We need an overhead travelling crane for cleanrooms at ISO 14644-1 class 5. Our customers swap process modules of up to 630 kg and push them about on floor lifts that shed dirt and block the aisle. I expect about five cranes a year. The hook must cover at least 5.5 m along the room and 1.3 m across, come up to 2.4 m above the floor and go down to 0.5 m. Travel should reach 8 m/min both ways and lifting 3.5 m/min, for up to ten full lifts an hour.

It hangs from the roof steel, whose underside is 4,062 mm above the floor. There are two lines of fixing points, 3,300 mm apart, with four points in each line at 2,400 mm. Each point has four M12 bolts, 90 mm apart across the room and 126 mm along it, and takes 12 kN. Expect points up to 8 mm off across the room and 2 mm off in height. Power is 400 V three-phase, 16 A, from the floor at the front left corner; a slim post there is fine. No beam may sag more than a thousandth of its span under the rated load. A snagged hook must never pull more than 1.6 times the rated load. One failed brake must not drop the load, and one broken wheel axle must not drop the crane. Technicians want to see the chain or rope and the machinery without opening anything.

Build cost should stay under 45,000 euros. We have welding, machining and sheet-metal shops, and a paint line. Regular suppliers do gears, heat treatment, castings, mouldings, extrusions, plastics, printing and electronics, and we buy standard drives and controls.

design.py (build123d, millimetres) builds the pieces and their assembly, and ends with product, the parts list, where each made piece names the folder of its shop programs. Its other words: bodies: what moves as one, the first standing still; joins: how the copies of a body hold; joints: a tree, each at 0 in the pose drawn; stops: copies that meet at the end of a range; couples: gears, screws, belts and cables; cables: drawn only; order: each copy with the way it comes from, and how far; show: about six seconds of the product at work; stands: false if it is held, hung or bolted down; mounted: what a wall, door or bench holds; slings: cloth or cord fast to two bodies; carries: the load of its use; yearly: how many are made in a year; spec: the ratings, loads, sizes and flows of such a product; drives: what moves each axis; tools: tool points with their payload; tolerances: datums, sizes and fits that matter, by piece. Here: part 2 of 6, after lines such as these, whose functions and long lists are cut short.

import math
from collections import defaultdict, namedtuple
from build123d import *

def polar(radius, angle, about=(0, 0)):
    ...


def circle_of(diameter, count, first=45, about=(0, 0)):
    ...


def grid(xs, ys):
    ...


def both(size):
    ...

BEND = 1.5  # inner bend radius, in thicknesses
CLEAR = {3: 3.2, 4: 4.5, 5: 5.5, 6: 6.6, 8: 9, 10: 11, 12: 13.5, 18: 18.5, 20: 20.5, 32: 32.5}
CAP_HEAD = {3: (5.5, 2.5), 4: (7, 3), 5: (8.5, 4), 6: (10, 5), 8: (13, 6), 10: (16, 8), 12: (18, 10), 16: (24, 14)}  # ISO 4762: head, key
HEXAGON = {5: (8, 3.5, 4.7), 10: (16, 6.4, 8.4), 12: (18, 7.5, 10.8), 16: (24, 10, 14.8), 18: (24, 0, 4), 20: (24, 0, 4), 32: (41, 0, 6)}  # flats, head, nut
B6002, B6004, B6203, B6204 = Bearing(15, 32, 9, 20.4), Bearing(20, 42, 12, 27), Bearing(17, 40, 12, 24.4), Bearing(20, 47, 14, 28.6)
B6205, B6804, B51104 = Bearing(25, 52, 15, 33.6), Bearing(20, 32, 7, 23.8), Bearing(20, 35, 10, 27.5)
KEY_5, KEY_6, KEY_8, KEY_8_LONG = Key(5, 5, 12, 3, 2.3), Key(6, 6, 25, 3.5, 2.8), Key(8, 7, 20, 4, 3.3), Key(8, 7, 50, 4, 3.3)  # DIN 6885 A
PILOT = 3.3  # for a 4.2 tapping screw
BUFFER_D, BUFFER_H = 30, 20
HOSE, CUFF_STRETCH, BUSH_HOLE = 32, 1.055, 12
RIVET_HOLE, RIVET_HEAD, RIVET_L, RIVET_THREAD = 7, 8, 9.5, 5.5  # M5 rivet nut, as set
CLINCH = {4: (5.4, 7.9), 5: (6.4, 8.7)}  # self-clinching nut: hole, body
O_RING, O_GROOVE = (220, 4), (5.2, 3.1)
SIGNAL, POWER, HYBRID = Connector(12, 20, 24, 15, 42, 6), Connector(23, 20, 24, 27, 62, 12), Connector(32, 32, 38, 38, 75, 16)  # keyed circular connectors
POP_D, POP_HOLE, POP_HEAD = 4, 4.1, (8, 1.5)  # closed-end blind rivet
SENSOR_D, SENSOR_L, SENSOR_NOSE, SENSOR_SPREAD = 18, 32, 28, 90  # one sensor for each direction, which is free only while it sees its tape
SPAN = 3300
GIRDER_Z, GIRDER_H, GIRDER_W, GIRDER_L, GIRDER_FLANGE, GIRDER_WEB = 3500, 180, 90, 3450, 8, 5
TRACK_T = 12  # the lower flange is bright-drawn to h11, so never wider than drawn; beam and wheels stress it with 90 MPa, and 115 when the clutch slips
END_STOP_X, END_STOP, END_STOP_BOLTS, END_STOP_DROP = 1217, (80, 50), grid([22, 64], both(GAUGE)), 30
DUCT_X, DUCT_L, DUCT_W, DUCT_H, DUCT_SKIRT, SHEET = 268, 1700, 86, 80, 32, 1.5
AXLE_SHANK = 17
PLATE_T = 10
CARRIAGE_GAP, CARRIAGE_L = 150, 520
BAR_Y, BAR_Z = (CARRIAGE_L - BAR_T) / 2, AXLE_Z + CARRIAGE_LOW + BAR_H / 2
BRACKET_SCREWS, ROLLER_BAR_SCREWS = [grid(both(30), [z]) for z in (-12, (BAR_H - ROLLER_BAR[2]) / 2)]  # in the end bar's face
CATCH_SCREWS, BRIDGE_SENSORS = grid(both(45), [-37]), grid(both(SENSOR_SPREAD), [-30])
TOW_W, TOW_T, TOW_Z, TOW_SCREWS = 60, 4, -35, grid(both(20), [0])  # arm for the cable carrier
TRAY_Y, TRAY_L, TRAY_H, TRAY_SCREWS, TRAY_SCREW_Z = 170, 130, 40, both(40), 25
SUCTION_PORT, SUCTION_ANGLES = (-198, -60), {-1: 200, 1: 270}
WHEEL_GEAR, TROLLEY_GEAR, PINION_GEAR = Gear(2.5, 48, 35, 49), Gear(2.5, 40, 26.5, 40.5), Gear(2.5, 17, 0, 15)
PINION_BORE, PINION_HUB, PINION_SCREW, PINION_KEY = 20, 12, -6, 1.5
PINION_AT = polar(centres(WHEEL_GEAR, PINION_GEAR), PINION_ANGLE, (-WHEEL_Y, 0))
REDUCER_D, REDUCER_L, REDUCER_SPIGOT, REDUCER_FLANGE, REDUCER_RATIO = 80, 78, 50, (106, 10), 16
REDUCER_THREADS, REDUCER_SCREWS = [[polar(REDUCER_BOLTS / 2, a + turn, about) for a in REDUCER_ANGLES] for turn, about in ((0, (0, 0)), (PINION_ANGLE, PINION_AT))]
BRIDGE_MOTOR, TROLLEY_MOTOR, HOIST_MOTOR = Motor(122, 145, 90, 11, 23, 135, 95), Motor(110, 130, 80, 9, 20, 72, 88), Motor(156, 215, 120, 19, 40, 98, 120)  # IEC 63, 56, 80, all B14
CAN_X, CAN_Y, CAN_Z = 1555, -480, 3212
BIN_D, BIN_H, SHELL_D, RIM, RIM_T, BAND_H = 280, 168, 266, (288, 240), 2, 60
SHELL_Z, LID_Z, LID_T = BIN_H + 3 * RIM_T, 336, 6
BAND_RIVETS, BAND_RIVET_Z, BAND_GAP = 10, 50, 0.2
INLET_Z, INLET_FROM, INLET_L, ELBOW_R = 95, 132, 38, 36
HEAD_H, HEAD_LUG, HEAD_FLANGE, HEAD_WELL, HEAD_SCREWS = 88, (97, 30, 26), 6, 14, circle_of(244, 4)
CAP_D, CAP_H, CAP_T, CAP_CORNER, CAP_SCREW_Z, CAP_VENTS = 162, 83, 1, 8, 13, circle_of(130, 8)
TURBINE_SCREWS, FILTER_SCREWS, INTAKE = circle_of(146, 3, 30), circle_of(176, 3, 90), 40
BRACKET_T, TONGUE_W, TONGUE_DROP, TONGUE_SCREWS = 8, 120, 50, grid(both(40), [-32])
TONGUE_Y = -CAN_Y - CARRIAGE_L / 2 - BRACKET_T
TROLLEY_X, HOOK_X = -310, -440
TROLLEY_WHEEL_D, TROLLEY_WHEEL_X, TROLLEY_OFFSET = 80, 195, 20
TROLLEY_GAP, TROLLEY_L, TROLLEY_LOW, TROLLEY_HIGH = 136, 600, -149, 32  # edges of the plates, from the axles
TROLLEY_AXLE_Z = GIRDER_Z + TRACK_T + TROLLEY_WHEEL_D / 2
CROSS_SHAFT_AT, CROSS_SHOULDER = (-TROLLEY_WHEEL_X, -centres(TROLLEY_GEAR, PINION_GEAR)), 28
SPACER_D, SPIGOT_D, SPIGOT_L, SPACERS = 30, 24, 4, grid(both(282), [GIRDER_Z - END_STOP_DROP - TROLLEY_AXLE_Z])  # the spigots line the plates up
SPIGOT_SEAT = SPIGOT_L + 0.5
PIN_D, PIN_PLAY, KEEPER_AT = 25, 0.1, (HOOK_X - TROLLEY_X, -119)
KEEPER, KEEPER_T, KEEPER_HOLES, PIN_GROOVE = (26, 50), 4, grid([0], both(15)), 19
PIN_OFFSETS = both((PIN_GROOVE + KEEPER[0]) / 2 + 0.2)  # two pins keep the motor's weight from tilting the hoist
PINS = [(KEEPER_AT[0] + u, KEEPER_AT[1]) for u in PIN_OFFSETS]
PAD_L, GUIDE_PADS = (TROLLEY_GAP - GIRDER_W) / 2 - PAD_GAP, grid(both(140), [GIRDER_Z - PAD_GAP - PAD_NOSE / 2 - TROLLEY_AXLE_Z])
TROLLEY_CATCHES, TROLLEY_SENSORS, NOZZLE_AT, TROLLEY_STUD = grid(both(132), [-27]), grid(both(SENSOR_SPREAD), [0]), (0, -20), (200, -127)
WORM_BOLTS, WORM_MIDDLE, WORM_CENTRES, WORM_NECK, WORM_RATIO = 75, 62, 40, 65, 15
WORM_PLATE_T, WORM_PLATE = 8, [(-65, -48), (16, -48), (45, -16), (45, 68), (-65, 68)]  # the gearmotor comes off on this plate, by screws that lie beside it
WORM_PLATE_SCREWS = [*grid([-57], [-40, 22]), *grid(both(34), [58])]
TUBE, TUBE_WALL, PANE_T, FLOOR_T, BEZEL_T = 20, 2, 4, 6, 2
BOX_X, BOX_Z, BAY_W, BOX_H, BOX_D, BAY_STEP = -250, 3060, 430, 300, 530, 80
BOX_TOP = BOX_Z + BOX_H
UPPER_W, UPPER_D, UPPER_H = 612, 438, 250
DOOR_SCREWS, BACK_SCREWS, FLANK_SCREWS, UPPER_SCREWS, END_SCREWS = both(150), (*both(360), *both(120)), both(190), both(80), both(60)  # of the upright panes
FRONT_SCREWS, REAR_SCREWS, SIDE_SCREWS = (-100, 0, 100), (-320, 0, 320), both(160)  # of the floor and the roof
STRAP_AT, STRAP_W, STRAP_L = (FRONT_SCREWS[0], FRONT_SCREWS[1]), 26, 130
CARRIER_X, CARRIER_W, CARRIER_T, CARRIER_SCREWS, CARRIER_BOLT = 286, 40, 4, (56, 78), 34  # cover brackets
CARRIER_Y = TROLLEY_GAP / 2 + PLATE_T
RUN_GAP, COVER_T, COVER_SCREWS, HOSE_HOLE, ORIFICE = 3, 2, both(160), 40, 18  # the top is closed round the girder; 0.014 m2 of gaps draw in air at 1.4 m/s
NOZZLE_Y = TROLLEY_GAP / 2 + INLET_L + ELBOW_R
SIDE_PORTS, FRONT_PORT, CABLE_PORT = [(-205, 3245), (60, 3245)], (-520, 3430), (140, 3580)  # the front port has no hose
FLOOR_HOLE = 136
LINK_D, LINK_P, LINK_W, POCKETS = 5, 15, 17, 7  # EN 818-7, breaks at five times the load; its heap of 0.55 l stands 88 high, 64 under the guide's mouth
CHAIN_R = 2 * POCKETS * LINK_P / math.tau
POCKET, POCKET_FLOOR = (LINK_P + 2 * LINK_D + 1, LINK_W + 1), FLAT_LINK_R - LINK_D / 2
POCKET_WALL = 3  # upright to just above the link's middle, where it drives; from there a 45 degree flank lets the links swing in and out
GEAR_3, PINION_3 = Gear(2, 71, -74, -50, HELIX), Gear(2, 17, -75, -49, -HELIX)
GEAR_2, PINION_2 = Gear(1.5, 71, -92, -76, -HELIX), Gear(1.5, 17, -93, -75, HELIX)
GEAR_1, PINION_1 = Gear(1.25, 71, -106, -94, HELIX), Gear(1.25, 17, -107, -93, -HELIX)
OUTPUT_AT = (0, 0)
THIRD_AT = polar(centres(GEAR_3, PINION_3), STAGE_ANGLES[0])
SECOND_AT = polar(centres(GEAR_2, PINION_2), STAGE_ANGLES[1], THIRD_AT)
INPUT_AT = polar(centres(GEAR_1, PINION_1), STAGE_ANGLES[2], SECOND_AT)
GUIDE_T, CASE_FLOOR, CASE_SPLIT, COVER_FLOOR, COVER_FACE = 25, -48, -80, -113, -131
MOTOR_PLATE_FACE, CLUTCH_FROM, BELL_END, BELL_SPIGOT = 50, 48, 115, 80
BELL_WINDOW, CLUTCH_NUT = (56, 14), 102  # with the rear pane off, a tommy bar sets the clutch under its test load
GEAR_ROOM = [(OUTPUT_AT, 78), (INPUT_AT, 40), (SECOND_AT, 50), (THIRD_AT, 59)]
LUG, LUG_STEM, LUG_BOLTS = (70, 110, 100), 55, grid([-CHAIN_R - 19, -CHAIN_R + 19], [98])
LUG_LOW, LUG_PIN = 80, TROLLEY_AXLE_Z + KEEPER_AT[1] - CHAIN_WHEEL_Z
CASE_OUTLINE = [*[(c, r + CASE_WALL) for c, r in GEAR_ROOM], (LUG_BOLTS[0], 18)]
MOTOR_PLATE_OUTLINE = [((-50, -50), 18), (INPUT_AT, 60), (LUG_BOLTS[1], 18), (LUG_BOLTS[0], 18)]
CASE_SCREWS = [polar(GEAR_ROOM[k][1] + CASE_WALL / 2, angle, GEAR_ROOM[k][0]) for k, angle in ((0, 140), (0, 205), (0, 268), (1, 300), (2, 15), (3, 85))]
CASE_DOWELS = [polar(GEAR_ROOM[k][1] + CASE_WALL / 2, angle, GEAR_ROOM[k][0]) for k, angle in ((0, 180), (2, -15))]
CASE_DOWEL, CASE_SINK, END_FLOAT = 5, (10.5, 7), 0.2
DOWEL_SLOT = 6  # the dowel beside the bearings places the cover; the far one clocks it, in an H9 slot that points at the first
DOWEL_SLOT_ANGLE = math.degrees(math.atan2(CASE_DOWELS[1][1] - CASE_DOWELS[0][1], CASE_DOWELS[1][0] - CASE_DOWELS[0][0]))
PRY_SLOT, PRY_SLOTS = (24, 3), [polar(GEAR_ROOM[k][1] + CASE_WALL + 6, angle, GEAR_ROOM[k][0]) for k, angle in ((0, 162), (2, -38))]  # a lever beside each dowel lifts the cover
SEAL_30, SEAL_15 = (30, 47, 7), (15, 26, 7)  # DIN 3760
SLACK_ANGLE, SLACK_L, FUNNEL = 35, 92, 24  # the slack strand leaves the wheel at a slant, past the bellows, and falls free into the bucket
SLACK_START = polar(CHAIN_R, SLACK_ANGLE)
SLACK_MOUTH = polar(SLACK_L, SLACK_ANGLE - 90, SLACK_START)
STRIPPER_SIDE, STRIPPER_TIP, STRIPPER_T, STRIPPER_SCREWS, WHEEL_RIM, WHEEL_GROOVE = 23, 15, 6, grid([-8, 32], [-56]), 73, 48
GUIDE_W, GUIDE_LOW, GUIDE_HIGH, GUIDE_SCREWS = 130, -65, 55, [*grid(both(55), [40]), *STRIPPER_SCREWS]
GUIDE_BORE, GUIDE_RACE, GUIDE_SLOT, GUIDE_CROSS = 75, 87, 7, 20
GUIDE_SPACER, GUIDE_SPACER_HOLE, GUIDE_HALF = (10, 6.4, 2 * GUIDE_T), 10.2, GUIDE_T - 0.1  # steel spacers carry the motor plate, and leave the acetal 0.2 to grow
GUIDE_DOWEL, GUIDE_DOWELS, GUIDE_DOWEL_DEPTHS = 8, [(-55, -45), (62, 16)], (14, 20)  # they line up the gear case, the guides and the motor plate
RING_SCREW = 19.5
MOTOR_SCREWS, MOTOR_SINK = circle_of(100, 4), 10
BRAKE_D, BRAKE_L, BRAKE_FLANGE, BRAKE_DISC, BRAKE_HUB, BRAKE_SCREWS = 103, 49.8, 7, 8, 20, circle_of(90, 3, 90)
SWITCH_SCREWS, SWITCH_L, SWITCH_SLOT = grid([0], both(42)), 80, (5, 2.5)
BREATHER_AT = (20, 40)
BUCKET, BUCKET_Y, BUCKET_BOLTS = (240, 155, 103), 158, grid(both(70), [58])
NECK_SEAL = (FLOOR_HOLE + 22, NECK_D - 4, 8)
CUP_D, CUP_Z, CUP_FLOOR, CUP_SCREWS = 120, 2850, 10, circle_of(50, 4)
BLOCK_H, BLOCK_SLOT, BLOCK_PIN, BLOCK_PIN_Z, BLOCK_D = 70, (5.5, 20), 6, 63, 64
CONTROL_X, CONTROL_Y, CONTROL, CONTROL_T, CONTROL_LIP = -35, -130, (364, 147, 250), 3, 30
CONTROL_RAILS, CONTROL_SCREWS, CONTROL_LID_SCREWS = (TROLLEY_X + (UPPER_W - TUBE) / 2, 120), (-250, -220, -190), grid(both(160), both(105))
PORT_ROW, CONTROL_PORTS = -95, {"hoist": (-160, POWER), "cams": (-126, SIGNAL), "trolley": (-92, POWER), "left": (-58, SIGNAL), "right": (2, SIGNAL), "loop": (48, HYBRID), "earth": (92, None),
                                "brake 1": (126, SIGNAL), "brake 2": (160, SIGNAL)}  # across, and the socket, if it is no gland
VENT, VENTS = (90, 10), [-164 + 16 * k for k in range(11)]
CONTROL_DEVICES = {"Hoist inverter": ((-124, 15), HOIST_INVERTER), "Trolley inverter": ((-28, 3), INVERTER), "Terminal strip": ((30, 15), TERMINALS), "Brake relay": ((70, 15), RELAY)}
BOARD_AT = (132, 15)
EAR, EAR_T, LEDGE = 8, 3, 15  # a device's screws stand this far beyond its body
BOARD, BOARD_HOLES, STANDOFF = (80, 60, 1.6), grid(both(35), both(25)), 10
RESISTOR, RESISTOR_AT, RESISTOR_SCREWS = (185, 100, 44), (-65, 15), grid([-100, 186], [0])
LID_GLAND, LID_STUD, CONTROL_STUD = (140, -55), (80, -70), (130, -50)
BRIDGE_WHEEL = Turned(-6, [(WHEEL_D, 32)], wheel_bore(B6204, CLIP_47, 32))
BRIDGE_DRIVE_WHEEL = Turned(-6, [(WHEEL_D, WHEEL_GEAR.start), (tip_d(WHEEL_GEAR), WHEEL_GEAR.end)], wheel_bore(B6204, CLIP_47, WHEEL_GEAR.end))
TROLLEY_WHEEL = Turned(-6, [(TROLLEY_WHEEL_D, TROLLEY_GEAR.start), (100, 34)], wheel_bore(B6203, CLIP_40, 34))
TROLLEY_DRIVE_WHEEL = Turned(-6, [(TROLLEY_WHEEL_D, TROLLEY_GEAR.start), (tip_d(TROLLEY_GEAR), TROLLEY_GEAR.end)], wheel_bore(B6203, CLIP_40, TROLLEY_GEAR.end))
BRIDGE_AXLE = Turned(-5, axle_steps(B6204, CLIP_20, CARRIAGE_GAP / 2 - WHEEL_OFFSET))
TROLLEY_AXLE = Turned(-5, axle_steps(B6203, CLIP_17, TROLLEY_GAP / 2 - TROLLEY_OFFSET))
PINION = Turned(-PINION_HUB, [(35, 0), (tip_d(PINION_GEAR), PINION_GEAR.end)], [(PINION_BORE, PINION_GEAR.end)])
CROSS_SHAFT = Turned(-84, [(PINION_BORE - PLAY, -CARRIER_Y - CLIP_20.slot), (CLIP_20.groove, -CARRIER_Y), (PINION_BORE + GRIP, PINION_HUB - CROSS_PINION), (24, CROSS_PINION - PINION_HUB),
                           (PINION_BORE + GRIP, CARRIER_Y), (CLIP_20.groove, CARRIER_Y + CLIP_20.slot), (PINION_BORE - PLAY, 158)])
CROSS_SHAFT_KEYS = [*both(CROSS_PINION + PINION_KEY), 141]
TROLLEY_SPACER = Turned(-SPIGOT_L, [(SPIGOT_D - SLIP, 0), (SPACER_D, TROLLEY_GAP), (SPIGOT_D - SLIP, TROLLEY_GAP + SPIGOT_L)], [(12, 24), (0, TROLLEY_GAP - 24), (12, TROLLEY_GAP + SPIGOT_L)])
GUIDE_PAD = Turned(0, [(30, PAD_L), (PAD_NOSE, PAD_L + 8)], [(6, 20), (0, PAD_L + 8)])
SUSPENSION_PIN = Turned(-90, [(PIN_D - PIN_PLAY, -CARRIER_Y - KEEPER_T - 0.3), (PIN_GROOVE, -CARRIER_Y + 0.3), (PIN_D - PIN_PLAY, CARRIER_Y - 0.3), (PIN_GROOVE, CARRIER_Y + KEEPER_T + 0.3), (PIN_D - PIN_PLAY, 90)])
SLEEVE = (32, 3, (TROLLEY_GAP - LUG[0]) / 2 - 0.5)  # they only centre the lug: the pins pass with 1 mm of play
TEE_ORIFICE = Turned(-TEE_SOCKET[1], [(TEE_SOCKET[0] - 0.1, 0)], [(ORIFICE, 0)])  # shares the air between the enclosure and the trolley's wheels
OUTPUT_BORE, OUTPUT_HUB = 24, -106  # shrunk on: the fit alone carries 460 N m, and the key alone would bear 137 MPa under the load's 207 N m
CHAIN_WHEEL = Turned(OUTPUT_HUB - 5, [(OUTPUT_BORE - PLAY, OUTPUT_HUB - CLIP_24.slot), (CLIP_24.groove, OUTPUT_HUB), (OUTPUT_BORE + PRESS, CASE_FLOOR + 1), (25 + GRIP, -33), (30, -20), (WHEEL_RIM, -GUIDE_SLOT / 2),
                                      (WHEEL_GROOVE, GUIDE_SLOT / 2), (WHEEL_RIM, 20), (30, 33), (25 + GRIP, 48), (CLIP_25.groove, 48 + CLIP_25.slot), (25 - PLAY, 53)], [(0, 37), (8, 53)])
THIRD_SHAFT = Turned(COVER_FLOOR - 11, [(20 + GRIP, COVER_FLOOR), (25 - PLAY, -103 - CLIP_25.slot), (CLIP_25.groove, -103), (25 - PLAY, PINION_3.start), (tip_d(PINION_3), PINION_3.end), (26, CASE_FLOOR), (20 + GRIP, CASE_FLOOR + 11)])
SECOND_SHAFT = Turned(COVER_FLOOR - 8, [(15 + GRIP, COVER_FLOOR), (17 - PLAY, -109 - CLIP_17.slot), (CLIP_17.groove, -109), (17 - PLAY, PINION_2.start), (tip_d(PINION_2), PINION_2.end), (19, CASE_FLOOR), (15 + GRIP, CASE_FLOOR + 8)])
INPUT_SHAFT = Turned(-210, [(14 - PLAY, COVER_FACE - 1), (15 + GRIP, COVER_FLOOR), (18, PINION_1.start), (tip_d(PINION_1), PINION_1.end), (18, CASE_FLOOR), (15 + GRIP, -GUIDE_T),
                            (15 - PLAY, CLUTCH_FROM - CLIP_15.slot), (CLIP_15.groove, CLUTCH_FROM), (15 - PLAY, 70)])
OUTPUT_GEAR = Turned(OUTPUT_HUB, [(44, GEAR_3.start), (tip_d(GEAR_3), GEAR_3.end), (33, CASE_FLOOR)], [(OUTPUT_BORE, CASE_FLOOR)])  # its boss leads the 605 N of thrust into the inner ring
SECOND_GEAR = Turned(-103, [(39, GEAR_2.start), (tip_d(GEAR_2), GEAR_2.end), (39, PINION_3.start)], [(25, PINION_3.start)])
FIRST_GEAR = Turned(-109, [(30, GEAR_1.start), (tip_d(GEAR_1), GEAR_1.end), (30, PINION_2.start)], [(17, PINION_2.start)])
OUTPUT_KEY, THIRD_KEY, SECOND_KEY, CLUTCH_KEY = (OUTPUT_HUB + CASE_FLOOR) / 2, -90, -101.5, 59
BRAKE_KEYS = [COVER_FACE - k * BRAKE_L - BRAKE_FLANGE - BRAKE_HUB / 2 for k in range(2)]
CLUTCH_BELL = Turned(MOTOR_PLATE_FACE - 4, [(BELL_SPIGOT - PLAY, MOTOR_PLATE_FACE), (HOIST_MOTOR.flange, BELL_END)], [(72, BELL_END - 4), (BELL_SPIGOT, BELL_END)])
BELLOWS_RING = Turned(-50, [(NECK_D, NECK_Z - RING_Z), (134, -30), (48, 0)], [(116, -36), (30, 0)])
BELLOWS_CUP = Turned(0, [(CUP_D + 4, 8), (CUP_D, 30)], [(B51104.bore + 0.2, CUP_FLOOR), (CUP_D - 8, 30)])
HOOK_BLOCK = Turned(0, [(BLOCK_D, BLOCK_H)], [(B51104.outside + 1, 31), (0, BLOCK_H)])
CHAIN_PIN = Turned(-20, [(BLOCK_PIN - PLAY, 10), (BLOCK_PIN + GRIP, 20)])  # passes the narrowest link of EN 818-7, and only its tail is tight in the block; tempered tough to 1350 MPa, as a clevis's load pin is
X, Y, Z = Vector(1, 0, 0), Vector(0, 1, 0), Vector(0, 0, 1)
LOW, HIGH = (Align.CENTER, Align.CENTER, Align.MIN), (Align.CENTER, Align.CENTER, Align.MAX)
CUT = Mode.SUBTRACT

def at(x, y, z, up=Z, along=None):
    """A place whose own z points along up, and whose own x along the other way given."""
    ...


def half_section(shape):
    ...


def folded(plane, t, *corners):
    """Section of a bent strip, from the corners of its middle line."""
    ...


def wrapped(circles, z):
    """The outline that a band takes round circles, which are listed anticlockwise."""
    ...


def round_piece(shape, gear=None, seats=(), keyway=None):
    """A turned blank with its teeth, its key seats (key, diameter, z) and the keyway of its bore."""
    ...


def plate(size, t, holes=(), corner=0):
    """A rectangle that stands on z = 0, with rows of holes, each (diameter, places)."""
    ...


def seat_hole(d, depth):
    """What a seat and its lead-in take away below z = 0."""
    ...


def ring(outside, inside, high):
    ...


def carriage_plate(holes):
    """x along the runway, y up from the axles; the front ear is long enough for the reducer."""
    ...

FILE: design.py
def make_carriage_drive_plate():
    return carriage_plate([(REDUCER_SPIGOT, [PINION_AT]), (CLEAR[6], REDUCER_SCREWS), (HOSE, [SUCTION_PORT])])


def make_carriage_outer_plate():
    return carriage_plate([(6, [(x, TOW_Z) for x, _ in TOW_SCREWS]), (CLEAR[SENSOR_D], BRIDGE_SENSORS)])


def make_bridge_wheel():
    return round_piece(BRIDGE_WHEEL)


def make_bridge_drive_wheel():
    return round_piece(BRIDGE_DRIVE_WHEEL, WHEEL_GEAR)


def make_bridge_axle():
    return round_piece(BRIDGE_AXLE)


def make_travel_pinion():
    with BuildPart() as pinion:
        add(round_piece(PINION, PINION_GEAR, keyway=KEY_6))
        with Locations(at(0, 0, PINION_SCREW, -X)):
            Cylinder(5 / 2, PINION_BORE, align=LOW, mode=CUT)
    return pinion.part


def make_dust_tray():
    side = CARRIAGE_GAP / 2 + PLATE_T + SHEET / 2
    with BuildPart() as tray:
        extrude(folded(Plane.XZ, SHEET, (-side, TRAY_H), (-side, SHEET / 2), (side, SHEET / 2), (side, TRAY_H)), TRAY_L / 2, both=True)
        with Locations(*[at(0, y, TRAY_SCREW_Z, X) for y in TRAY_SCREWS]):
            Hole(CLEAR[5] / 2)
    return tray.part


# ======== Dust extractors
def make_can_base():
    with BuildPart() as base:
        Cylinder(BIN_D / 2 - SHEET, SHEET, align=LOW)
    return base.part


def make_can_bin():
    with BuildPart() as shell:
        add(ring(BIN_D, BIN_D - 2 * SHEET, BIN_H))
        with Locations(at(0, 0, INLET_Z, X)):
            Cylinder(HOSE / 2, BIN_D, align=LOW, mode=CUT)
    return shell.part


def make_hose_spigot():
    return ring(HOSE, HOSE - 2 * SHEET, INLET_L)


def make_can_rim():
    return ring(*RIM, RIM_T)


def make_can_gasket():
    return ring(RIM[0], RIM[1] + 20, RIM_T + 1)  # closed-cell foam, drawn before it is squeezed by a third


RIVET_PLACES = [Rot(0, 0, k * 360 / BAND_RIVETS) * at(SHELL_D / 2 + BAND_GAP + SHEET, 0, BAND_RIVET_Z, X) for k in range(BAND_RIVETS)]


def riveted_ring(outside, high):
    with BuildPart() as shell:
        add(ring(outside, outside - 2 * SHEET, high))
        with Locations(*RIVET_PLACES):
            Hole(POP_HOLE / 2, 3 * SHEET)
    return shell.part


def make_can_shell():
    return riveted_ring(SHELL_D, LID_Z - SHELL_Z)


def make_can_band():
    return riveted_ring(SHELL_D + 2 * (BAND_GAP + SHEET), BAND_H)


def make_can_lid():
    back = TONGUE_Y - LID_T / 2
    with BuildPart() as lid:
        Cylinder(BIN_D / 2, LID_T, align=LOW)
        extrude(folded(Plane.YZ, LID_T, (0, LID_T / 2), (back, LID_T / 2), (back, -TONGUE_DROP)), TONGUE_W / 2, both=True)
        Hole(INTAKE / 2)
        with Locations(*HEAD_SCREWS, *TURBINE_SCREWS, *FILTER_SCREWS):
            Hole(5 / 2)
        with Locations(*[at(x, back, z, Y) for x, z in TONGUE_SCREWS]):
            Hole(6 / 2)
    return lid.part


def make_can_head():
    foot, top, wall = BIN_D / 2 - 3, HEAD_LUG[0] + 3, 4
    with BuildPart() as room:
        with BuildSketch(Plane.XZ):
            with BuildLine():
                Polyline((foot - wall, 18), (foot - wall, HEAD_FLANGE), (106, HEAD_FLANGE), (106, 0), (0, 0), (0, HEAD_H - wall), (top - 2, HEAD_H - wall))
                RadiusArc((top - 2, HEAD_H - wall), (foot - wall, 18), 126)
            make_face()
        revolve(axis=Axis.Z)
        with Locations(*HEAD_SCREWS):
            Hole(HEAD_WELL / 2 + wall)  # each well keeps its wall right up into the dome, so that all air leaves through the filter
    with BuildPart() as head:
        with BuildSketch(Plane.XZ):
            with BuildLine():
                Polyline((top, HEAD_H), (43.5, HEAD_H), (43.5, HEAD_H + wall), (41, HEAD_H + wall), (41, 0), (foot, 0), (foot, 20))
                RadiusArc((foot, 20), (top, HEAD_H), -130)
            make_face()
        revolve(axis=Axis.Z)
        add(room.part, mode=CUT)
        with Locations(*[(x, y, HEAD_FLANGE) for x, y in HEAD_SCREWS]):
            Cylinder(HEAD_WELL / 2, HEAD_H, align=LOW, mode=CUT)  # screw wells
            Hole(CLEAR[5] / 2)
        add(ring(sum(O_RING) + O_GROOVE[0], sum(O_RING) - O_GROOVE[0], O_GROOVE[1]), mode=CUT)
        with BuildSketch(Plane.XY.offset(HEAD_H)):  # four lugs round the cap
            with PolarLocations(0, 2, angular_range=180):
                Rectangle(2 * HEAD_LUG[0], HEAD_LUG[1])
            Circle(CAP_D / 2 + 0.3, mode=CUT)
        extrude(amount=HEAD_LUG[2])
        with Locations(*[at(0, 0, HEAD_H + CAP_SCREW_Z, way) for way in (X, Y)]):
            Hole(4.8 / 2)
        with Locations(at(0, foot, 24, Y)):
            Hole(BUSH_HOLE / 2, 12)  # for the turbine's lead
    return head.part


def make_can_cap():
    with BuildPart() as cap:
        Cylinder(CAP_D / 2, CAP_H, align=LOW)
        fillet(cap.edges().group_by(Axis.Z)[-1], CAP_CORNER)
        offset(amount=-CAP_T, openings=cap.faces().sort_by(Axis.Z)[0])
        with Locations(*CAP_VENTS):
            Hole(10 / 2)
        with Locations(*[at(0, 0, CAP_SCREW_Z, way) for way in (X, Y)]):
            Hole(PILOT / 2)
    return cap.part


def make_can_bracket():
    """x inward from the runway's middle, y up from the end bar's."""
    x, y, half = SPAN / 2 - CAN_X, CAN_Z + LID_Z - BAR_Z, TONGUE_W / 2
    with BuildPart() as bracket:
        with BuildSketch() as outline:
            Polygon((half, 6), (-half, 6), (-half, -30), (x - half, y), (x - half, y - TONGUE_DROP), (x + half, y - TONGUE_DROP), (x + half, y), (half, y + 50), align=None)
            fillet(outline.vertices(), 8)
            with Locations(*BRACKET_SCREWS):
                Circle(CLEAR[8] / 2, mode=CUT)
            with Locations(*[(x + u, y + v) for u, v in TONGUE_SCREWS]):
                Circle(CLEAR[6] / 2, mode=CUT)
        extrude(amount=BRACKET_T)
    return bracket.part


# ======== Trolley
def trolley_plate(hand, holes):
    """Seen from outside, with its inner face on z = 0; hand is 1 in front and -1 behind."""
    shared = [(AXLE_SHANK, grid(both(TROLLEY_WHEEL_X), [0])), (CROSS_SHOULDER, [CROSS_SHAFT_AT]), (CLEAR[12], SPACERS), (PIN_D, PINS), (16, TROLLEY_CATCHES), (CLEAR[6], GUIDE_PADS),
              (6, [(KEEPER_AT[0] + u, KEEPER_AT[1] + v) for u, v in KEEPER_HOLES]), (6, grid(both(CARRIER_X), [BOX_TOP + z - TROLLEY_AXLE_Z for z in CARRIER_SCREWS]))]
    with BuildPart() as side:
        with BuildSketch():
            with Locations((0, (TROLLEY_LOW + TROLLEY_HIGH) / 2)):
                RectangleRounded(TROLLEY_L, TROLLEY_HIGH - TROLLEY_LOW, 10)
            for d, places in shared + holes:
                with Locations(*[(hand * x, y) for x, y in places]):
                    Circle(d / 2, mode=CUT)
        extrude(amount=PLATE_T)
        add(Pos(hand * CROSS_SHAFT_AT[0], CROSS_SHAFT_AT[1], PLATE_T) * seat_hole(B6804.outside, B6804.width), mode=CUT)
        for x, y in PINS:
            add([at(hand * x, y, z, up) * seat_hole(PIN_D, PLATE_T / 3) for z, up in ((0, -Z), (PLATE_T, Z))], mode=CUT)
        add([at(x, y, 0, -Z) * seat_hole(SPIGOT_D, SPIGOT_SEAT) for x, y in SPACERS], mode=CUT)
    return side.part


def make_trolley_plate():
    return trolley_plate(1, [(HOSE, [NOZZLE_AT]), (5, [TROLLEY_STUD])])


def make_trolley_drive_plate():
    x, y = CROSS_SHAFT_AT
    return trolley_plate(-1, [(CAP_HEAD[6][0] + 2, circle_of(WORM_BOLTS, 4, about=(x, y))), (6, [(x + u, y + v) for u, v in WORM_PLATE_SCREWS]), (CLEAR[SENSOR_D], TROLLEY_SENSORS)])


def make_reducer_plate():
    with BuildPart() as flange:
        with BuildSketch() as outline:
            Polygon(*WORM_PLATE, align=None)
            with Locations((0, -CROSS_SHAFT_AT[1])):
                Circle(19, mode=CUT)  # room for a socket on the axle's nut
            fillet(outline.vertices(), 4)
            Circle(18, mode=CUT)
            with Locations(*circle_of(WORM_BOLTS, 4), *WORM_PLATE_SCREWS):
                Circle(CLEAR[6] / 2, mode=CUT)
        extrude(amount=WORM_PLATE_T)
    return flange.part


def make_trolley_wheel():
    return round_piece(TROLLEY_WHEEL)


def make_trolley_drive_wheel():
    return round_piece(TROLLEY_DRIVE_WHEEL, TROLLEY_GEAR)


def make_trolley_axle():
    return round_piece(TROLLEY_AXLE)


def make_cross_shaft():
    return round_piece(CROSS_SHAFT, seats=[(KEY_6, PINION_BORE, z) for z in CROSS_SHAFT_KEYS])


def make_trolley_spacer():
    return round_piece(TROLLEY_SPACER)


def make_guide_pad():
    return round_piece(GUIDE_PAD)  # its shoulder keeps the wheels' flanges off the girder, and its nose keeps the trolley from tipping


def make_suspension_pin():
    return round_piece(SUSPENSION_PIN)


def make_pin_sleeve():
    return ring(SLEEVE[0], SLEEVE[0] - 2 * SLEEVE[1], SLEEVE[2])


def make_pin_keeper():
    return plate(KEEPER, KEEPER_T, [(CLEAR[6], KEEPER_HOLES)], 2)


def make_cover_bracket():
    mid = CARRIER_T / 2
    with BuildPart() as bracket:
        extrude(folded(Plane.YZ, CARRIER_T, (CARRIER_BOLT + 14, mid), (mid, mid), (mid, CARRIER_SCREWS[1] + 12)), CARRIER_W / 2, both=True)
        with Locations(*[at(0, 0, z, Y) for z in CARRIER_SCREWS]):
            Hole(CLEAR[6] / 2)
        with BuildSketch(Plane((0, CARRIER_BOLT, 0))):
            SlotCenterToCenter(UPPER_W - TUBE - 2 * CARRIER_X + 2, CLEAR[5])
        extrude(amount=CARRIER_T, mode=CUT)
    return bracket.part


# ======== Enclosure
CARRIER_NUTS, LONG_RAIL = both(CARRIER_Y + CARRIER_BOLT), BOX_D + BAY_STEP - 2 * TUBE
CONTROL_NUTS = [y + BAY_STEP / 2 for y in CONTROL_SCREWS]
TUBE_FACES = (Z, -Y, -Z)
FRAME = {  # length, and the rivet nuts in each of these faces
    "Frame post": (BOX_H,),
    "Front rail": (BAY_W - 2 * TUBE, FRONT_SCREWS, DOOR_SCREWS),
    "Rear rail": (2 * BAY_W - 2 * TUBE, REAR_SCREWS, BACK_SCREWS),
    "Left rail": (BOX_D - 2 * TUBE, SIDE_SCREWS, FLANK_SCREWS),
    "Right rail": (LONG_RAIL, SIDE_SCREWS, FLANK_SCREWS),
    "Step rail": (BAY_STEP, (), both(TUBE)),
    "Left cross rail": (BOX_D - 2 * TUBE, CARRIER_NUTS),
    "Right cross rail": (LONG_RAIL, [y + BAY_STEP / 2 for y in CARRIER_NUTS], (), CONTROL_NUTS),
    "Control rail": (LONG_RAIL, (), (), CONTROL_NUTS),
    "Upper post": (UPPER_H, END_SCREWS, UPPER_SCREWS),
    "Upper rail": (UPPER_W - 2 * TUBE, COVER_SCREWS, [0]),
}


def frame_tube(long, *rows):
    """Square tube along x, with countersunk holes for rivet nuts."""
    with BuildPart() as tube:
        with BuildSketch(Plane.YZ):
            Rectangle(TUBE, TUBE)
            Rectangle(TUBE - 2 * TUBE_WALL, TUBE - 2 * TUBE_WALL, mode=CUT)
        extrude(amount=long / 2, both=True)
        for row, way in zip(rows, TUBE_FACES):
            for x in row:
                with Locations(at(x, 0, 0, way) * Pos(0, 0, TUBE / 2)):
                    CounterSinkHole(RIVET_HOLE / 2, RIVET_HEAD / 2, 2 * TUBE_WALL, 90)
    return tube.part


def make_frame_post():
    return frame_tube(*FRAME["Frame post"])


def make_front_rail():
    return frame_tube(*FRAME["Front rail"])


def make_rear_rail():
    return frame_tube(*FRAME["Rear rail"])


def make_left_rail():
    return frame_tube(*FRAME["Left rail"])


def make_right_rail():
    return frame_tube(*FRAME["Right rail"])


def make_step_rail():
    return frame_tube(*FRAME["Step rail"])


def make_left_cross_rail():
    return frame_tube(*FRAME["Left cross rail"])


def make_right_cross_rail():
    return frame_tube(*FRAME["Right cross rail"])


def make_control_rail():
    return frame_tube(*FRAME["Control rail"])


def make_upper_post():
    return frame_tube(*FRAME["Upper post"])


def make_upper_rail():
    return frame_tube(*FRAME["Upper rail"])


RAIL_LINES = both((BOX_H - TUBE) / 2)
DOOR_HOLES, REAR_HOLES, SIDE_HOLES = grid(DOOR_SCREWS, RAIL_LINES), grid(BACK_SCREWS, RAIL_LINES), grid(FLANK_SCREWS, RAIL_LINES)
STEP_PANE_W = BAY_STEP - 8
STEP_HOLES = grid([STEP_PANE_W / 2 - 2 * TUBE], RAIL_LINES)
FRONT_LINES = [(-BAY_W / 2, (TUBE - BOX_D) / 2), (BAY_W / 2, (TUBE - BOX_D) / 2 - BAY_STEP)]
DECK_HOLES = [*[(x + u, y) for x, y in FRONT_LINES for u in FRONT_SCREWS], *grid(REAR_SCREWS, [(BOX_D - TUBE) / 2]),
              *grid([TUBE / 2 - BAY_W], SIDE_SCREWS), *grid([BAY_W - TUBE / 2], [y - BAY_STEP / 2 for y in SIDE_SCREWS])]
UPPER_PANE_H = UPPER_H - PANE_T - 1
UPPER_PANE_Z = BOX_TOP + UPPER_H - UPPER_PANE_H / 2
UPPER_LINES, END_LINES = [[BOX_TOP + UPPER_H / 2 + z - UPPER_PANE_Z for z in row] for row in (UPPER_SCREWS, END_SCREWS)]
UPPER_HOLES, END_HOLES = [*grid(both((UPPER_W - TUBE) / 2), UPPER_LINES), (0, (UPPER_PANE_H - TUBE) / 2)], grid(both((UPPER_D - TUBE) / 2), END_LINES)
PANE_HOLE = 6  # leaves the panes room to grow


def make_door_pane():
    return plate((BAY_W - 1, BOX_H), PANE_T, [(PANE_HOLE, DOOR_HOLES)], 2)


def make_rear_pane():
    return plate((2 * BAY_W, BOX_H), PANE_T, [(PANE_HOLE, REAR_HOLES)], 2)


def make_left_pane():
    return plate((BOX_D, BOX_H), PANE_T, [(PANE_HOLE, SIDE_HOLES), (CLEAR[32], [(-y, z - BOX_Z - BOX_H / 2) for y, z in SIDE_PORTS])], 2)


def make_right_pane():
    return plate((BOX_D + BAY_STEP, BOX_H), PANE_T, [(PANE_HOLE, SIDE_HOLES)], 2)


def make_step_pane():
    return plate((STEP_PANE_W, BOX_H), PANE_T, [(PANE_HOLE, STEP_HOLES)], 2)


def deck():
    """Plan of the enclosure, with the screws of its floor or roof."""
    with BuildSketch() as plan:
        Polygon((-BAY_W, -BOX_D / 2), (0, -BOX_D / 2), (0, -BOX_D / 2 - BAY_STEP), (BAY_W, -BOX_D / 2 - BAY_STEP), (BAY_W, BOX_D / 2), (-BAY_W, BOX_D / 2), align=None)
        fillet(plan.vertices(), 4)
        with Locations(*DECK_HOLES):
            Circle(PANE_HOLE / 2, mode=CUT)
    return plan.sketch


def make_floor_pane():
    with BuildPart() as floor:
        extrude(deck(), FLOOR_T)
        with Locations((HOOK_X - BOX_X, 0)):
            Hole(FLOOR_HOLE / 2)
            with Locations(*[(x, BUCKET_Y + y) for x, y in BUCKET_BOLTS]):
                Hole(PANE_HOLE / 2)
    return floor.part


def make_roof_pane():
    with BuildPart() as roof:
        extrude(deck(), PANE_T)
        with BuildSketch(Plane((TROLLEY_X - BOX_X, 0, 0))):
            RectangleRounded(UPPER_W + 4, UPPER_D + 4, 4)
        extrude(amount=PANE_T, mode=CUT)
    return roof.part


def make_upper_front_pane():
    return plate((UPPER_W + 2 * PANE_T, UPPER_PANE_H), PANE_T, [(PANE_HOLE, UPPER_HOLES), (CLEAR[32], [(FRONT_PORT[0] - TROLLEY_X, FRONT_PORT[1] - UPPER_PANE_Z)])], 2)


def make_upper_rear_pane():
    return plate((UPPER_W + 2 * PANE_T, UPPER_PANE_H), PANE_T, [(PANE_HOLE, UPPER_HOLES)], 2)


def upper_end_pane(holes):
    with BuildPart() as pane:
        add(plate((UPPER_D - 1, UPPER_PANE_H), PANE_T, [(PANE_HOLE, END_HOLES), *holes], 2))
        with BuildSketch():  # notch for the girder and its buffer
            for wide, z in ((GIRDER_W, GIRDER_Z), (BUFFER_D, GIRDER_Z - END_STOP_DROP - BUFFER_D / 2)):
                with Locations((0, z - RUN_GAP - UPPER_PANE_Z)):
                    RectangleRounded(wide + 2 * RUN_GAP, UPPER_H, 4, align=(Align.CENTER, Align.MIN))
        extrude(amount=PANE_T, mode=CUT)
    return pane.part


def make_upper_left_pane():
    return upper_end_pane([(CLEAR[HYBRID.thread], [(-CABLE_PORT[0], CABLE_PORT[1] - UPPER_PANE_Z)])])


def make_upper_right_pane():
    return upper_end_pane([])


def top_cover(holes):
    """y runs out from the girder's middle; a tab at each end closes the pane's notch over the flange."""
    end, lip, notch, edge = UPPER_W / 2 + PANE_T, GIRDER_WEB / 2 + RUN_GAP, GIRDER_W / 2 + RUN_GAP - 0.5, UPPER_D / 2 + PANE_T
    tab, mid, low, relief = end + COVER_T, COVER_T / 2, GIRDER_Z + TRACK_T + RUN_GAP - BOX_TOP - UPPER_H, 3
    with BuildPart() as cover:
        with BuildSketch():
            with Locations((0, (notch + edge) / 2)):
                Rectangle(2 * end, edge - notch)
            with Locations(*grid(both(end), [notch])):
                Rectangle(4 * relief, 2 * relief, mode=CUT)
            for d, places in [(CLEAR[5], grid(COVER_SCREWS, [(UPPER_D - TUBE) / 2])), *holes]:
                with Locations(*places):
                    Circle(d / 2, mode=CUT)
        extrude(amount=COVER_T)
        extrude(folded(Plane.XZ.offset(-lip), COVER_T, (-tab, low), (-tab, mid), (tab, mid), (tab, low)), notch - lip, dir=Y)
    return cover.part


def make_front_top_cover():
    return top_cover([(HOSE_HOLE, [(NOZZLE_AT[0], NOZZLE_Y)])])


def make_rear_top_cover():
    return top_cover([])


def make_tee_orifice():
    return round_piece(TEE_ORIFICE)


def bezel(size, window, holes):
    with BuildPart() as frame:
        add(plate(size, BEZEL_T, [(CLEAR[5], holes)], 2))
        with BuildSketch():
            RectangleRounded(*window, 2)
        extrude(amount=BEZEL_T, mode=CUT)
    return frame.part


def make_door_bezel():
    return bezel((BAY_W - 1, BOX_H), (BAY_W - 2 * TUBE, BOX_H - 2 * TUBE), DOOR_HOLES)


def make_upper_bezel():
    return bezel((UPPER_W + 2 * PANE_T, UPPER_PANE_H), (UPPER_W - 2 * TUBE, UPPER_PANE_H - 2 * TUBE), UPPER_HOLES)


def make_door_strap():
    front = -(TUBE / 2 + PANE_T + BEZEL_T * 1.5 + 0.3)
    with BuildPart() as strap:
        extrude(folded(Plane.YZ, BEZEL_T, (12, BEZEL_T / 2), (front, BEZEL_T / 2), (front, -STRAP_L)), STRAP_W / 2, both=True)
        Hole(CLEAR[5] / 2)
    return strap.part


def entry_thread(size):
    return size.thread if size else 20


def ears(size, about=(0, 0)):
    return [(about[0], about[1] + v) for v in both(size[1] / 2 + EAR)]


CONTROL_EARS = [ear for place, size in CONTROL_DEVICES.values() for ear in ears(size, place)]
LID_NUTS = [*[(RESISTOR_AT[0] + u, RESISTOR_AT[1] + v) for u, v in RESISTOR_SCREWS], LID_STUD]


def make_control_box():
    """Back, top and bottom with their lips; z points forward from the back."""
    wide, deep, high = CONTROL
    edge, back, front = (high - CONTROL_T) / 2, CONTROL_T / 2, deep - CONTROL_T / 2
    lip = high / 2 - CONTROL_LIP
    with BuildPart() as box:
        extrude(folded(Plane.YZ, CONTROL_T, (-lip, front), (-edge, front), (-edge, back), (edge, back), (edge, front), (lip, front)), wide / 2, both=True)
        with Locations(*CONTROL_EARS):
            Hole(CLINCH[4][0] / 2, 2 * CONTROL_T)
        with Locations(*[(BOARD_AT[0] + u, BOARD_AT[1] + v) for u, v in BOARD_HOLES]):
            Hole(3 / 2, 2 * CONTROL_T)
        for x, size in CONTROL_PORTS.values():
            with Locations((x, PORT_ROW)):
                Hole(CLEAR[entry_thread(size)] / 2, 2 * CONTROL_T)
        with Locations(*[(u, v, deep) for u, v in CONTROL_LID_SCREWS], CONTROL_STUD):
            Hole(CLINCH[5][0] / 2, 2 * CONTROL_T)
        for wall, d in ((edge, CLEAR[5]), (-edge, 12)):  # a long driver reaches the hanging screws through the bottom
            with Locations(*[at(x - CONTROL_X, wall, CONTROL_Y - y, Y) for x, y in grid(CONTROL_RAILS, CONTROL_SCREWS)]):
                Hole(d / 2, CONTROL_T)
        with BuildSketch(Plane.XZ):  # vents under and over the inverters
            with Locations(*grid(VENTS, [deep / 2])):
                SlotOverall(*VENT, rotation=90)
        extrude(amount=high, both=True, mode=CUT)
    return box.part


def make_control_box_lid():
    wide, deep, high = CONTROL
    side, mid = wide / 2 + (BEND + 0.5) * CONTROL_T, CONTROL_T / 2
    with BuildPart() as lid:
        extrude(folded(Plane.XZ, CONTROL_T, (-side, -deep), (-side, mid), (side, mid), (side, -deep)), high / 2 - 1, both=True)
        with Locations(*CONTROL_LID_SCREWS):
            Hole(CLEAR[5] / 2)
        with Locations(*LID_NUTS):
            Hole(CLINCH[5][0] / 2)
        with Locations(LID_GLAND):
            Hole(CLEAR[20] / 2)
    return lid.part


def make_brake_board():
    return plate(BOARD[:2], BOARD[2], [(CLEAR[3], BOARD_HOLES)])


# ======== Hoist
CASE_SEATS = [(OUTPUT_AT, B6205, SEAL_30[1]), (THIRD_AT, B6004, None), (SECOND_AT, B6002, None), (INPUT_AT, B6002, SEAL_15[1])]  # place, bearing, bore of its seal
COVER_SEATS = CASE_SEATS[1:]
SEAT_RELIEF = (6, 1.5)  # a blind seat is this much narrower and deeper behind the inner ring
LUG_THREAD, CASE_THREAD, BRAKE_THREAD, GUIDE_THREAD, DOWEL_DEPTH = 30, 22, 13, 19, 9

def gear_housing(face, floor, seats, spare=0):
    """Half of the gear case, from its outer face to the split, with the gears' room and the bearing seats."""
    out = Z if face > floor else -Z
    with BuildPart() as half:
        extrude(wrapped(CASE_OUTLINE, CASE_SPLIT), face - CASE_SPLIT, dir=Z)
        extrude(wrapped(GEAR_ROOM, CASE_SPLIT), floor - CASE_SPLIT, dir=Z, mode=CUT)
        for place, bearing, seal in seats:
            add(at(*place, floor, -out) * seat_hole(bearing.outside, bearing.width + spare), mode=CUT)
            if seal:
                add(at(*place, face, out) * seat_hole(seal, abs(face - floor)), mode=CUT)
            else:
                with Locations((*place, floor)):
                    Hole((bearing.outside - SEAT_RELIEF[0]) / 2, bearing.width + SEAT_RELIEF[1])
        with Locations(*[(x, y, CASE_SPLIT) for x, y in CASE_DOWELS]):
            Hole(CASE_DOWEL / 2, DOWEL_DEPTH)
    return half.part


def make_gear_case():
    with BuildPart() as case:
        add(gear_housing(-GUIDE_T, CASE_FLOOR, CASE_SEATS))
        with Locations(*[(x, y, CASE_SPLIT) for x, y in CASE_SCREWS]):
            Hole(6 / 2, CASE_THREAD)
        with Locations(*[(x, y, -GUIDE_T) for x, y in LUG_BOLTS]):
            Hole(12 / 2, LUG_THREAD)
        with Locations(*[(x, y, -GUIDE_T) for x, y in GUIDE_SCREWS]):
            Hole(6 / 2, GUIDE_THREAD)
        with Locations(*[(x, y, -GUIDE_T) for x, y in GUIDE_DOWELS]):
            Hole(GUIDE_DOWEL / 2, GUIDE_DOWEL_DEPTHS[0])
    return case.part


def dowel_slot(less=0):
    with BuildSketch(Plane.XY.offset(CASE_SPLIT)) as slot:
        with Locations(CASE_DOWELS[0]):
            SlotOverall(DOWEL_SLOT - 2 * less, CASE_DOWEL - 2 * less, rotation=DOWEL_SLOT_ANGLE)
    return slot.sketch


def make_gear_cover():
    with BuildPart() as cover:
        add(gear_housing(COVER_FACE, COVER_FLOOR, COVER_SEATS, END_FLOAT))
        extrude(dowel_slot(), DOWEL_DEPTH, dir=-Z, mode=CUT)
        with Locations(*[at(x, y, COVER_FACE, -Z) for x, y in CASE_SCREWS]):
            CounterBoreHole(CLEAR[6] / 2, CASE_SINK[0] / 2, CASE_SINK[1])
        with Locations(*[(INPUT_AT[0] + x, INPUT_AT[1] - y, COVER_FACE) for x, y in BRAKE_SCREWS]):
            Hole(5 / 2, BRAKE_THREAD)
        with Locations(BREATHER_AT):
            Hole(10 / 2)
        with Locations(*[(x, y, CASE_SPLIT) for x, y in PRY_SLOTS]):
            Hole(PRY_SLOT[0] / 2, PRY_SLOT[1])
    return cover.part


def make_motor_plate():
    with BuildPart() as side:
        extrude(wrapped(MOTOR_PLATE_OUTLINE, GUIDE_T), MOTOR_PLATE_FACE - GUIDE_T, dir=Z)
        Hole((B6205.outside - SEAT_RELIEF[0]) / 2)
        add(Pos(*OUTPUT_AT, MOTOR_PLATE_FACE) * seat_hole(B6205.outside, MOTOR_PLATE_FACE + CASE_FLOOR + B6205.width), mode=CUT)
        add(Pos(*INPUT_AT, MOTOR_PLATE_FACE) * seat_hole(BELL_SPIGOT, MOTOR_PLATE_FACE - GUIDE_T), mode=CUT)
        with Locations(*[at(INPUT_AT[0] + x, INPUT_AT[1] + y, GUIDE_T, -Z) for x, y in MOTOR_SCREWS]):
            CounterBoreHole(CLEAR[6] / 2, CASE_SINK[0] / 2, MOTOR_SINK)
        for d, places in ((CLEAR[12], LUG_BOLTS), (CLEAR[6], GUIDE_SCREWS), (5, SWITCH_SCREWS)):
            with Locations(*places):
                Hole(d / 2)
        with Locations(*[(x, y, GUIDE_T) for x, y in GUIDE_DOWELS]):
            Hole(GUIDE_DOWEL / 2, GUIDE_DOWEL_DEPTHS[1])
    return side.part


def bell_window(less=0):
    with BuildSketch(Plane((0, 0, CLUTCH_NUT), x_dir=Y, z_dir=X)) as window:
        SlotOverall(*[size - 2 * less for size in BELL_WINDOW])
    return window.sketch


def make_clutch_bell():
    with BuildPart() as bell:
        revolve(half_section(CLUTCH_BELL), Axis.Z)
        with Locations(*MOTOR_SCREWS):  # IEC 80 B14
            Hole(CLEAR[6] / 2)
        extrude(bell_window(), HOIST_MOTOR.flange, mode=CUT)
    return bell.part


def guide_channel(wide):
    """Both strands' ways, from the wheel out through their mouths."""
    with BuildSketch() as ways:
        for start, mouth in (((-CHAIN_R, 0), (-CHAIN_R, GUIDE_LOW)), (SLACK_START, SLACK_MOUTH)):
            SlotCenterPoint((Vector(start) + Vector(mouth)) / 2, mouth, wide)
    return ways.sketch


STRIPPER_BED = [(-CHAIN_R, 0), (-CHAIN_R, GUIDE_LOW - 15), polar(SLACK_L + 28, SLACK_ANGLE - 90, SLACK_START), SLACK_START]


def make_chain_guide():
    """One of two halves, which meet in the chain's plane and leave a cross-shaped way for each strand."""
    lip = polar((GUIDE_LOW - SLACK_MOUTH[1]) / math.sin(math.radians(SLACK_ANGLE)), SLACK_ANGLE, SLACK_MOUTH)
    with BuildPart() as guide:
        with BuildSketch() as outline:
            Polygon((-GUIDE_W / 2, GUIDE_HIGH), (-GUIDE_W / 2, GUIDE_LOW), lip, polar(GUIDE_CROSS + 2, SLACK_ANGLE, SLACK_MOUTH), (GUIDE_W / 2, GUIDE_HIGH), align=None)
            fillet(outline.vertices(), 6)
        extrude(amount=GUIDE_HALF)
        Hole(GUIDE_BORE / 2)
        Hole(GUIDE_RACE / 2, GUIDE_SLOT / 2)
        extrude(guide_channel(GUIDE_CROSS), GUIDE_SLOT / 2, dir=Z, mode=CUT)
        extrude(guide_channel(GUIDE_SLOT), GUIDE_CROSS / 2, dir=Z, mode=CUT)
        with BuildSketch():
            Polygon(*STRIPPER_BED, align=None)
        extrude(amount=STRIPPER_T / 2, mode=CUT)
        with Locations(at(*SLACK_MOUTH, 0, Vector(polar(1, SLACK_ANGLE + 90)), Z)):
            Cone(FUNNEL / 2, 3, FUNNEL / 2 - 3, align=LOW, mode=CUT)  # straightens a slack link on its way in
        with Locations(*GUIDE_DOWELS):
            Hole(GUIDE_DOWEL / 2)
        with Locations(*GUIDE_SCREWS):
            Hole(GUIDE_SPACER_HOLE / 2)
        with Locations(at(-CHAIN_R, GUIDE_LOW, RING_SCREW, Y)):
            Hole(4 / 2, 16)
    return guide.part


def make_inner_chain_guide():
    with BuildPart() as guide:
        mirror(make_chain_guide(), Plane.XY)
    return guide.part


def make_chain_stripper():
    """Reaches into the wheel's groove between the strands, and lifts the chain out of its pockets."""
    heel, tip = [polar(along, SLACK_ANGLE - 90, polar(STRIPPER_SIDE, SLACK_ANGLE)) for along in (SLACK_L - 6, STRIPPER_TIP)]
    with BuildPart() as stripper:
        with BuildSketch() as outline:
            Polygon((-STRIPPER_SIDE, -STRIPPER_TIP), (-STRIPPER_SIDE, GUIDE_LOW), (heel[0] - 10, GUIDE_LOW), heel, tip, (0, 0), align=None)
            Circle(WHEEL_GROOVE / 2 + 1, mode=CUT)
            fillet(outline.vertices(), 1)
            with Locations(*STRIPPER_SCREWS):
                Circle(GUIDE_SPACER_HOLE / 2, mode=CUT)
        extrude(amount=STRIPPER_T)
    return stripper.part


def make_chain_wheel():
    floors = [Plane.YZ.rotated((0, 0, k * 360 / POCKETS)).offset(POCKET_FLOOR) for k in range(POCKETS)]
    with BuildPart() as wheel:
        add(round_piece(CHAIN_WHEEL, seats=[(KEY_8_LONG, OUTPUT_BORE, OUTPUT_KEY)]))
        with BuildSketch(*floors):
            SlotOverall(*POCKET)
        extrude(amount=LINK_W, mode=CUT)
        with BuildSketch(*[floor.offset(POCKET_WALL) for floor in floors]):
            SlotOverall(*POCKET)
        extrude(amount=LINK_D, taper=-45, mode=CUT)
        with Locations((0, 0, CHAIN_WHEEL.outside[-1][1])):
            Box(LINK_W * 2, *SWITCH_SLOT, align=HIGH, mode=CUT)  # drives the limit switch
    return wheel.part


def make_third_shaft():
    return round_piece(THIRD_SHAFT, PINION_3, [(KEY_8, 25, THIRD_KEY)])


def make_second_shaft():
    return round_piece(SECOND_SHAFT, PINION_2, [(KEY_5, 17, SECOND_KEY)])


def make_input_shaft():
    return round_piece(INPUT_SHAFT, PINION_1, [(KEY_5, 15, CLUTCH_KEY), *[(KEY_5, 14, z) for z in BRAKE_KEYS]])


def make_output_gear():
    return round_piece(OUTPUT_GEAR, GEAR_3, keyway=KEY_8)


def make_second_gear():
    return round_piece(SECOND_GEAR, GEAR_2, keyway=KEY_8)


def make_first_gear():
    return round_piece(FIRST_GEAR, GEAR_1, keyway=KEY_5)


def make_suspension_lug():
    with BuildPart() as lug:
        Box(*LUG, align=(Align.CENTER, Align.MIN, Align.CENTER))
        with Locations(*[(x + CHAIN_R, y - LUG_LOW) for x, y in LUG_BOLTS]):
            Hole(CLEAR[12] / 2)
        with Locations(*[(0, 0, z) for z in both(LUG[2] / 2)]):
            Box(LUG[0], 2 * LUG_STEM, LUG[2] - 2 * GUIDE_T, mode=CUT)  # the stem is as thick as both chain guides
        with Locations(*[at(0, LUG_PIN - LUG_LOW, z, X) for z in PIN_OFFSETS]):
            Hole(PIN_D / 2)
    return lug.part


def make_chain_bucket():
    """Floor, front and back; both ends are welded in oil-tight."""
    side = (BUCKET[1] - SHEET) / 2
    with BuildPart() as bucket:
        extrude(folded(Plane.YZ, SHEET, (-side, BUCKET[2]), (-side, SHEET / 2), (side, SHEET / 2), (side, BUCKET[2])), BUCKET[0] / 2, both=True)
        with Locations(*BUCKET_BOLTS):
            Hole(CLEAR[5] / 2)
    return bucket.part


def make_bucket_end():
    with BuildPart() as end:
        with BuildSketch() as outline:
            Rectangle(BUCKET[1] - 2 * SHEET, BUCKET[2] - SHEET, align=(Align.CENTER, Align.MIN))
            fillet(outline.vertices().group_by(Axis.Y)[0], BEND * SHEET)
        extrude(amount=SHEET)
    return end.part


def make_neck_seal():
    return ring(*NECK_SEAL)  # closed-cell foam, drawn before the bellows' hooped neck widens it


def make_bellows_ring():
    with BuildPart() as piece:
        revolve(half_section(BELLOWS_RING), Axis.Z)
        with Locations(*grid(both(RING_SCREW), [0])):
            Hole(CLEAR[4] / 2)
    return piece.part


def make_bellows_cup():
    with BuildPart() as cup:
        revolve(half_section(BELLOWS_CUP), Axis.Z)
        with Locations(*CUP_SCREWS):
            Hole(CLEAR[6] / 2)
    return cup.part


def make_hook_block():
    with BuildPart() as block:
        revolve(half_section(HOOK_BLOCK), Axis.Z)
        with Locations((0, 0, BLOCK_H)):
            Box(CUP_D, *BLOCK_SLOT, align=HIGH, mode=CUT)  # takes the chain's last link
        with Locations(at(0, 0, BLOCK_PIN_Z, Y)):
            Hole(BLOCK_PIN / 2)
        with Locations(*[at(0, y, BLOCK_PIN_Z, Y) for y in both(BLOCK_D / 2)]):
            Hole(8 / 2, 16)  # a set screw at each end shuts the pin in
        with Locations(*CUP_SCREWS):
            Hole(6 / 2, 18)
    return block.part


def make_chain_pin():
    return round_piece(CHAIN_PIN)


# ======== Bought: fasteners, bearings, seals
def hexagon(flats, z=0):
    with BuildSketch(Plane.XY.offset(z)) as shape:
        RegularPolygon(flats / 2, 6, major_radius=False)
    return shape.sketch


def make_cap_screw(d, long):
    head, key = CAP_HEAD[d]
    with BuildPart() as screw:
        Cylinder(d / 2, long, align=HIGH)
        Cylinder(head / 2, d, align=LOW)
        extrude(hexagon(key, d), -0.55 * d, mode=CUT)
    return screw.part


def make_button_screw(d, long):
    with BuildPart() as screw:
        with BuildSketch(Plane.XZ):
            Polygon((0, -long), (d / 2, -long), (d / 2, 0), (0.95 * d, 0), (0.95 * d, 0.1 * d), (0.75 * d, 0.36 * d), (0.42 * d, 0.55 * d), (0, 0.55 * d), align=None)
        revolve(axis=Axis.Z)
        extrude(hexagon(0.6 * d, 0.55 * d), -0.35 * d, mode=CUT)
    return screw.part


def make_tapping_screw(d, long):
    with BuildPart() as screw:
        with BuildSketch(Plane.XZ):
            Polygon((0, -long), (0.1 * d, -long), (d / 2, 0.8 * d - long), (d / 2, 0), (0.95 * d, 0), (0.95 * d, 0.48 * d), (0.62 * d, 0.83 * d), (0, 0.83 * d), align=None)
        revolve(axis=Axis.Z)
        extrude(hexagon(0.6 * d, 0.83 * d), -0.45 * d, mode=CUT)
    return screw.part


def make_bolt(d, long):
    with BuildPart() as bolt:
        Cylinder(d / 2, long, align=HIGH)
        extrude(hexagon(HEXAGON[d][0]), HEXAGON[d][1])
    return bolt.part
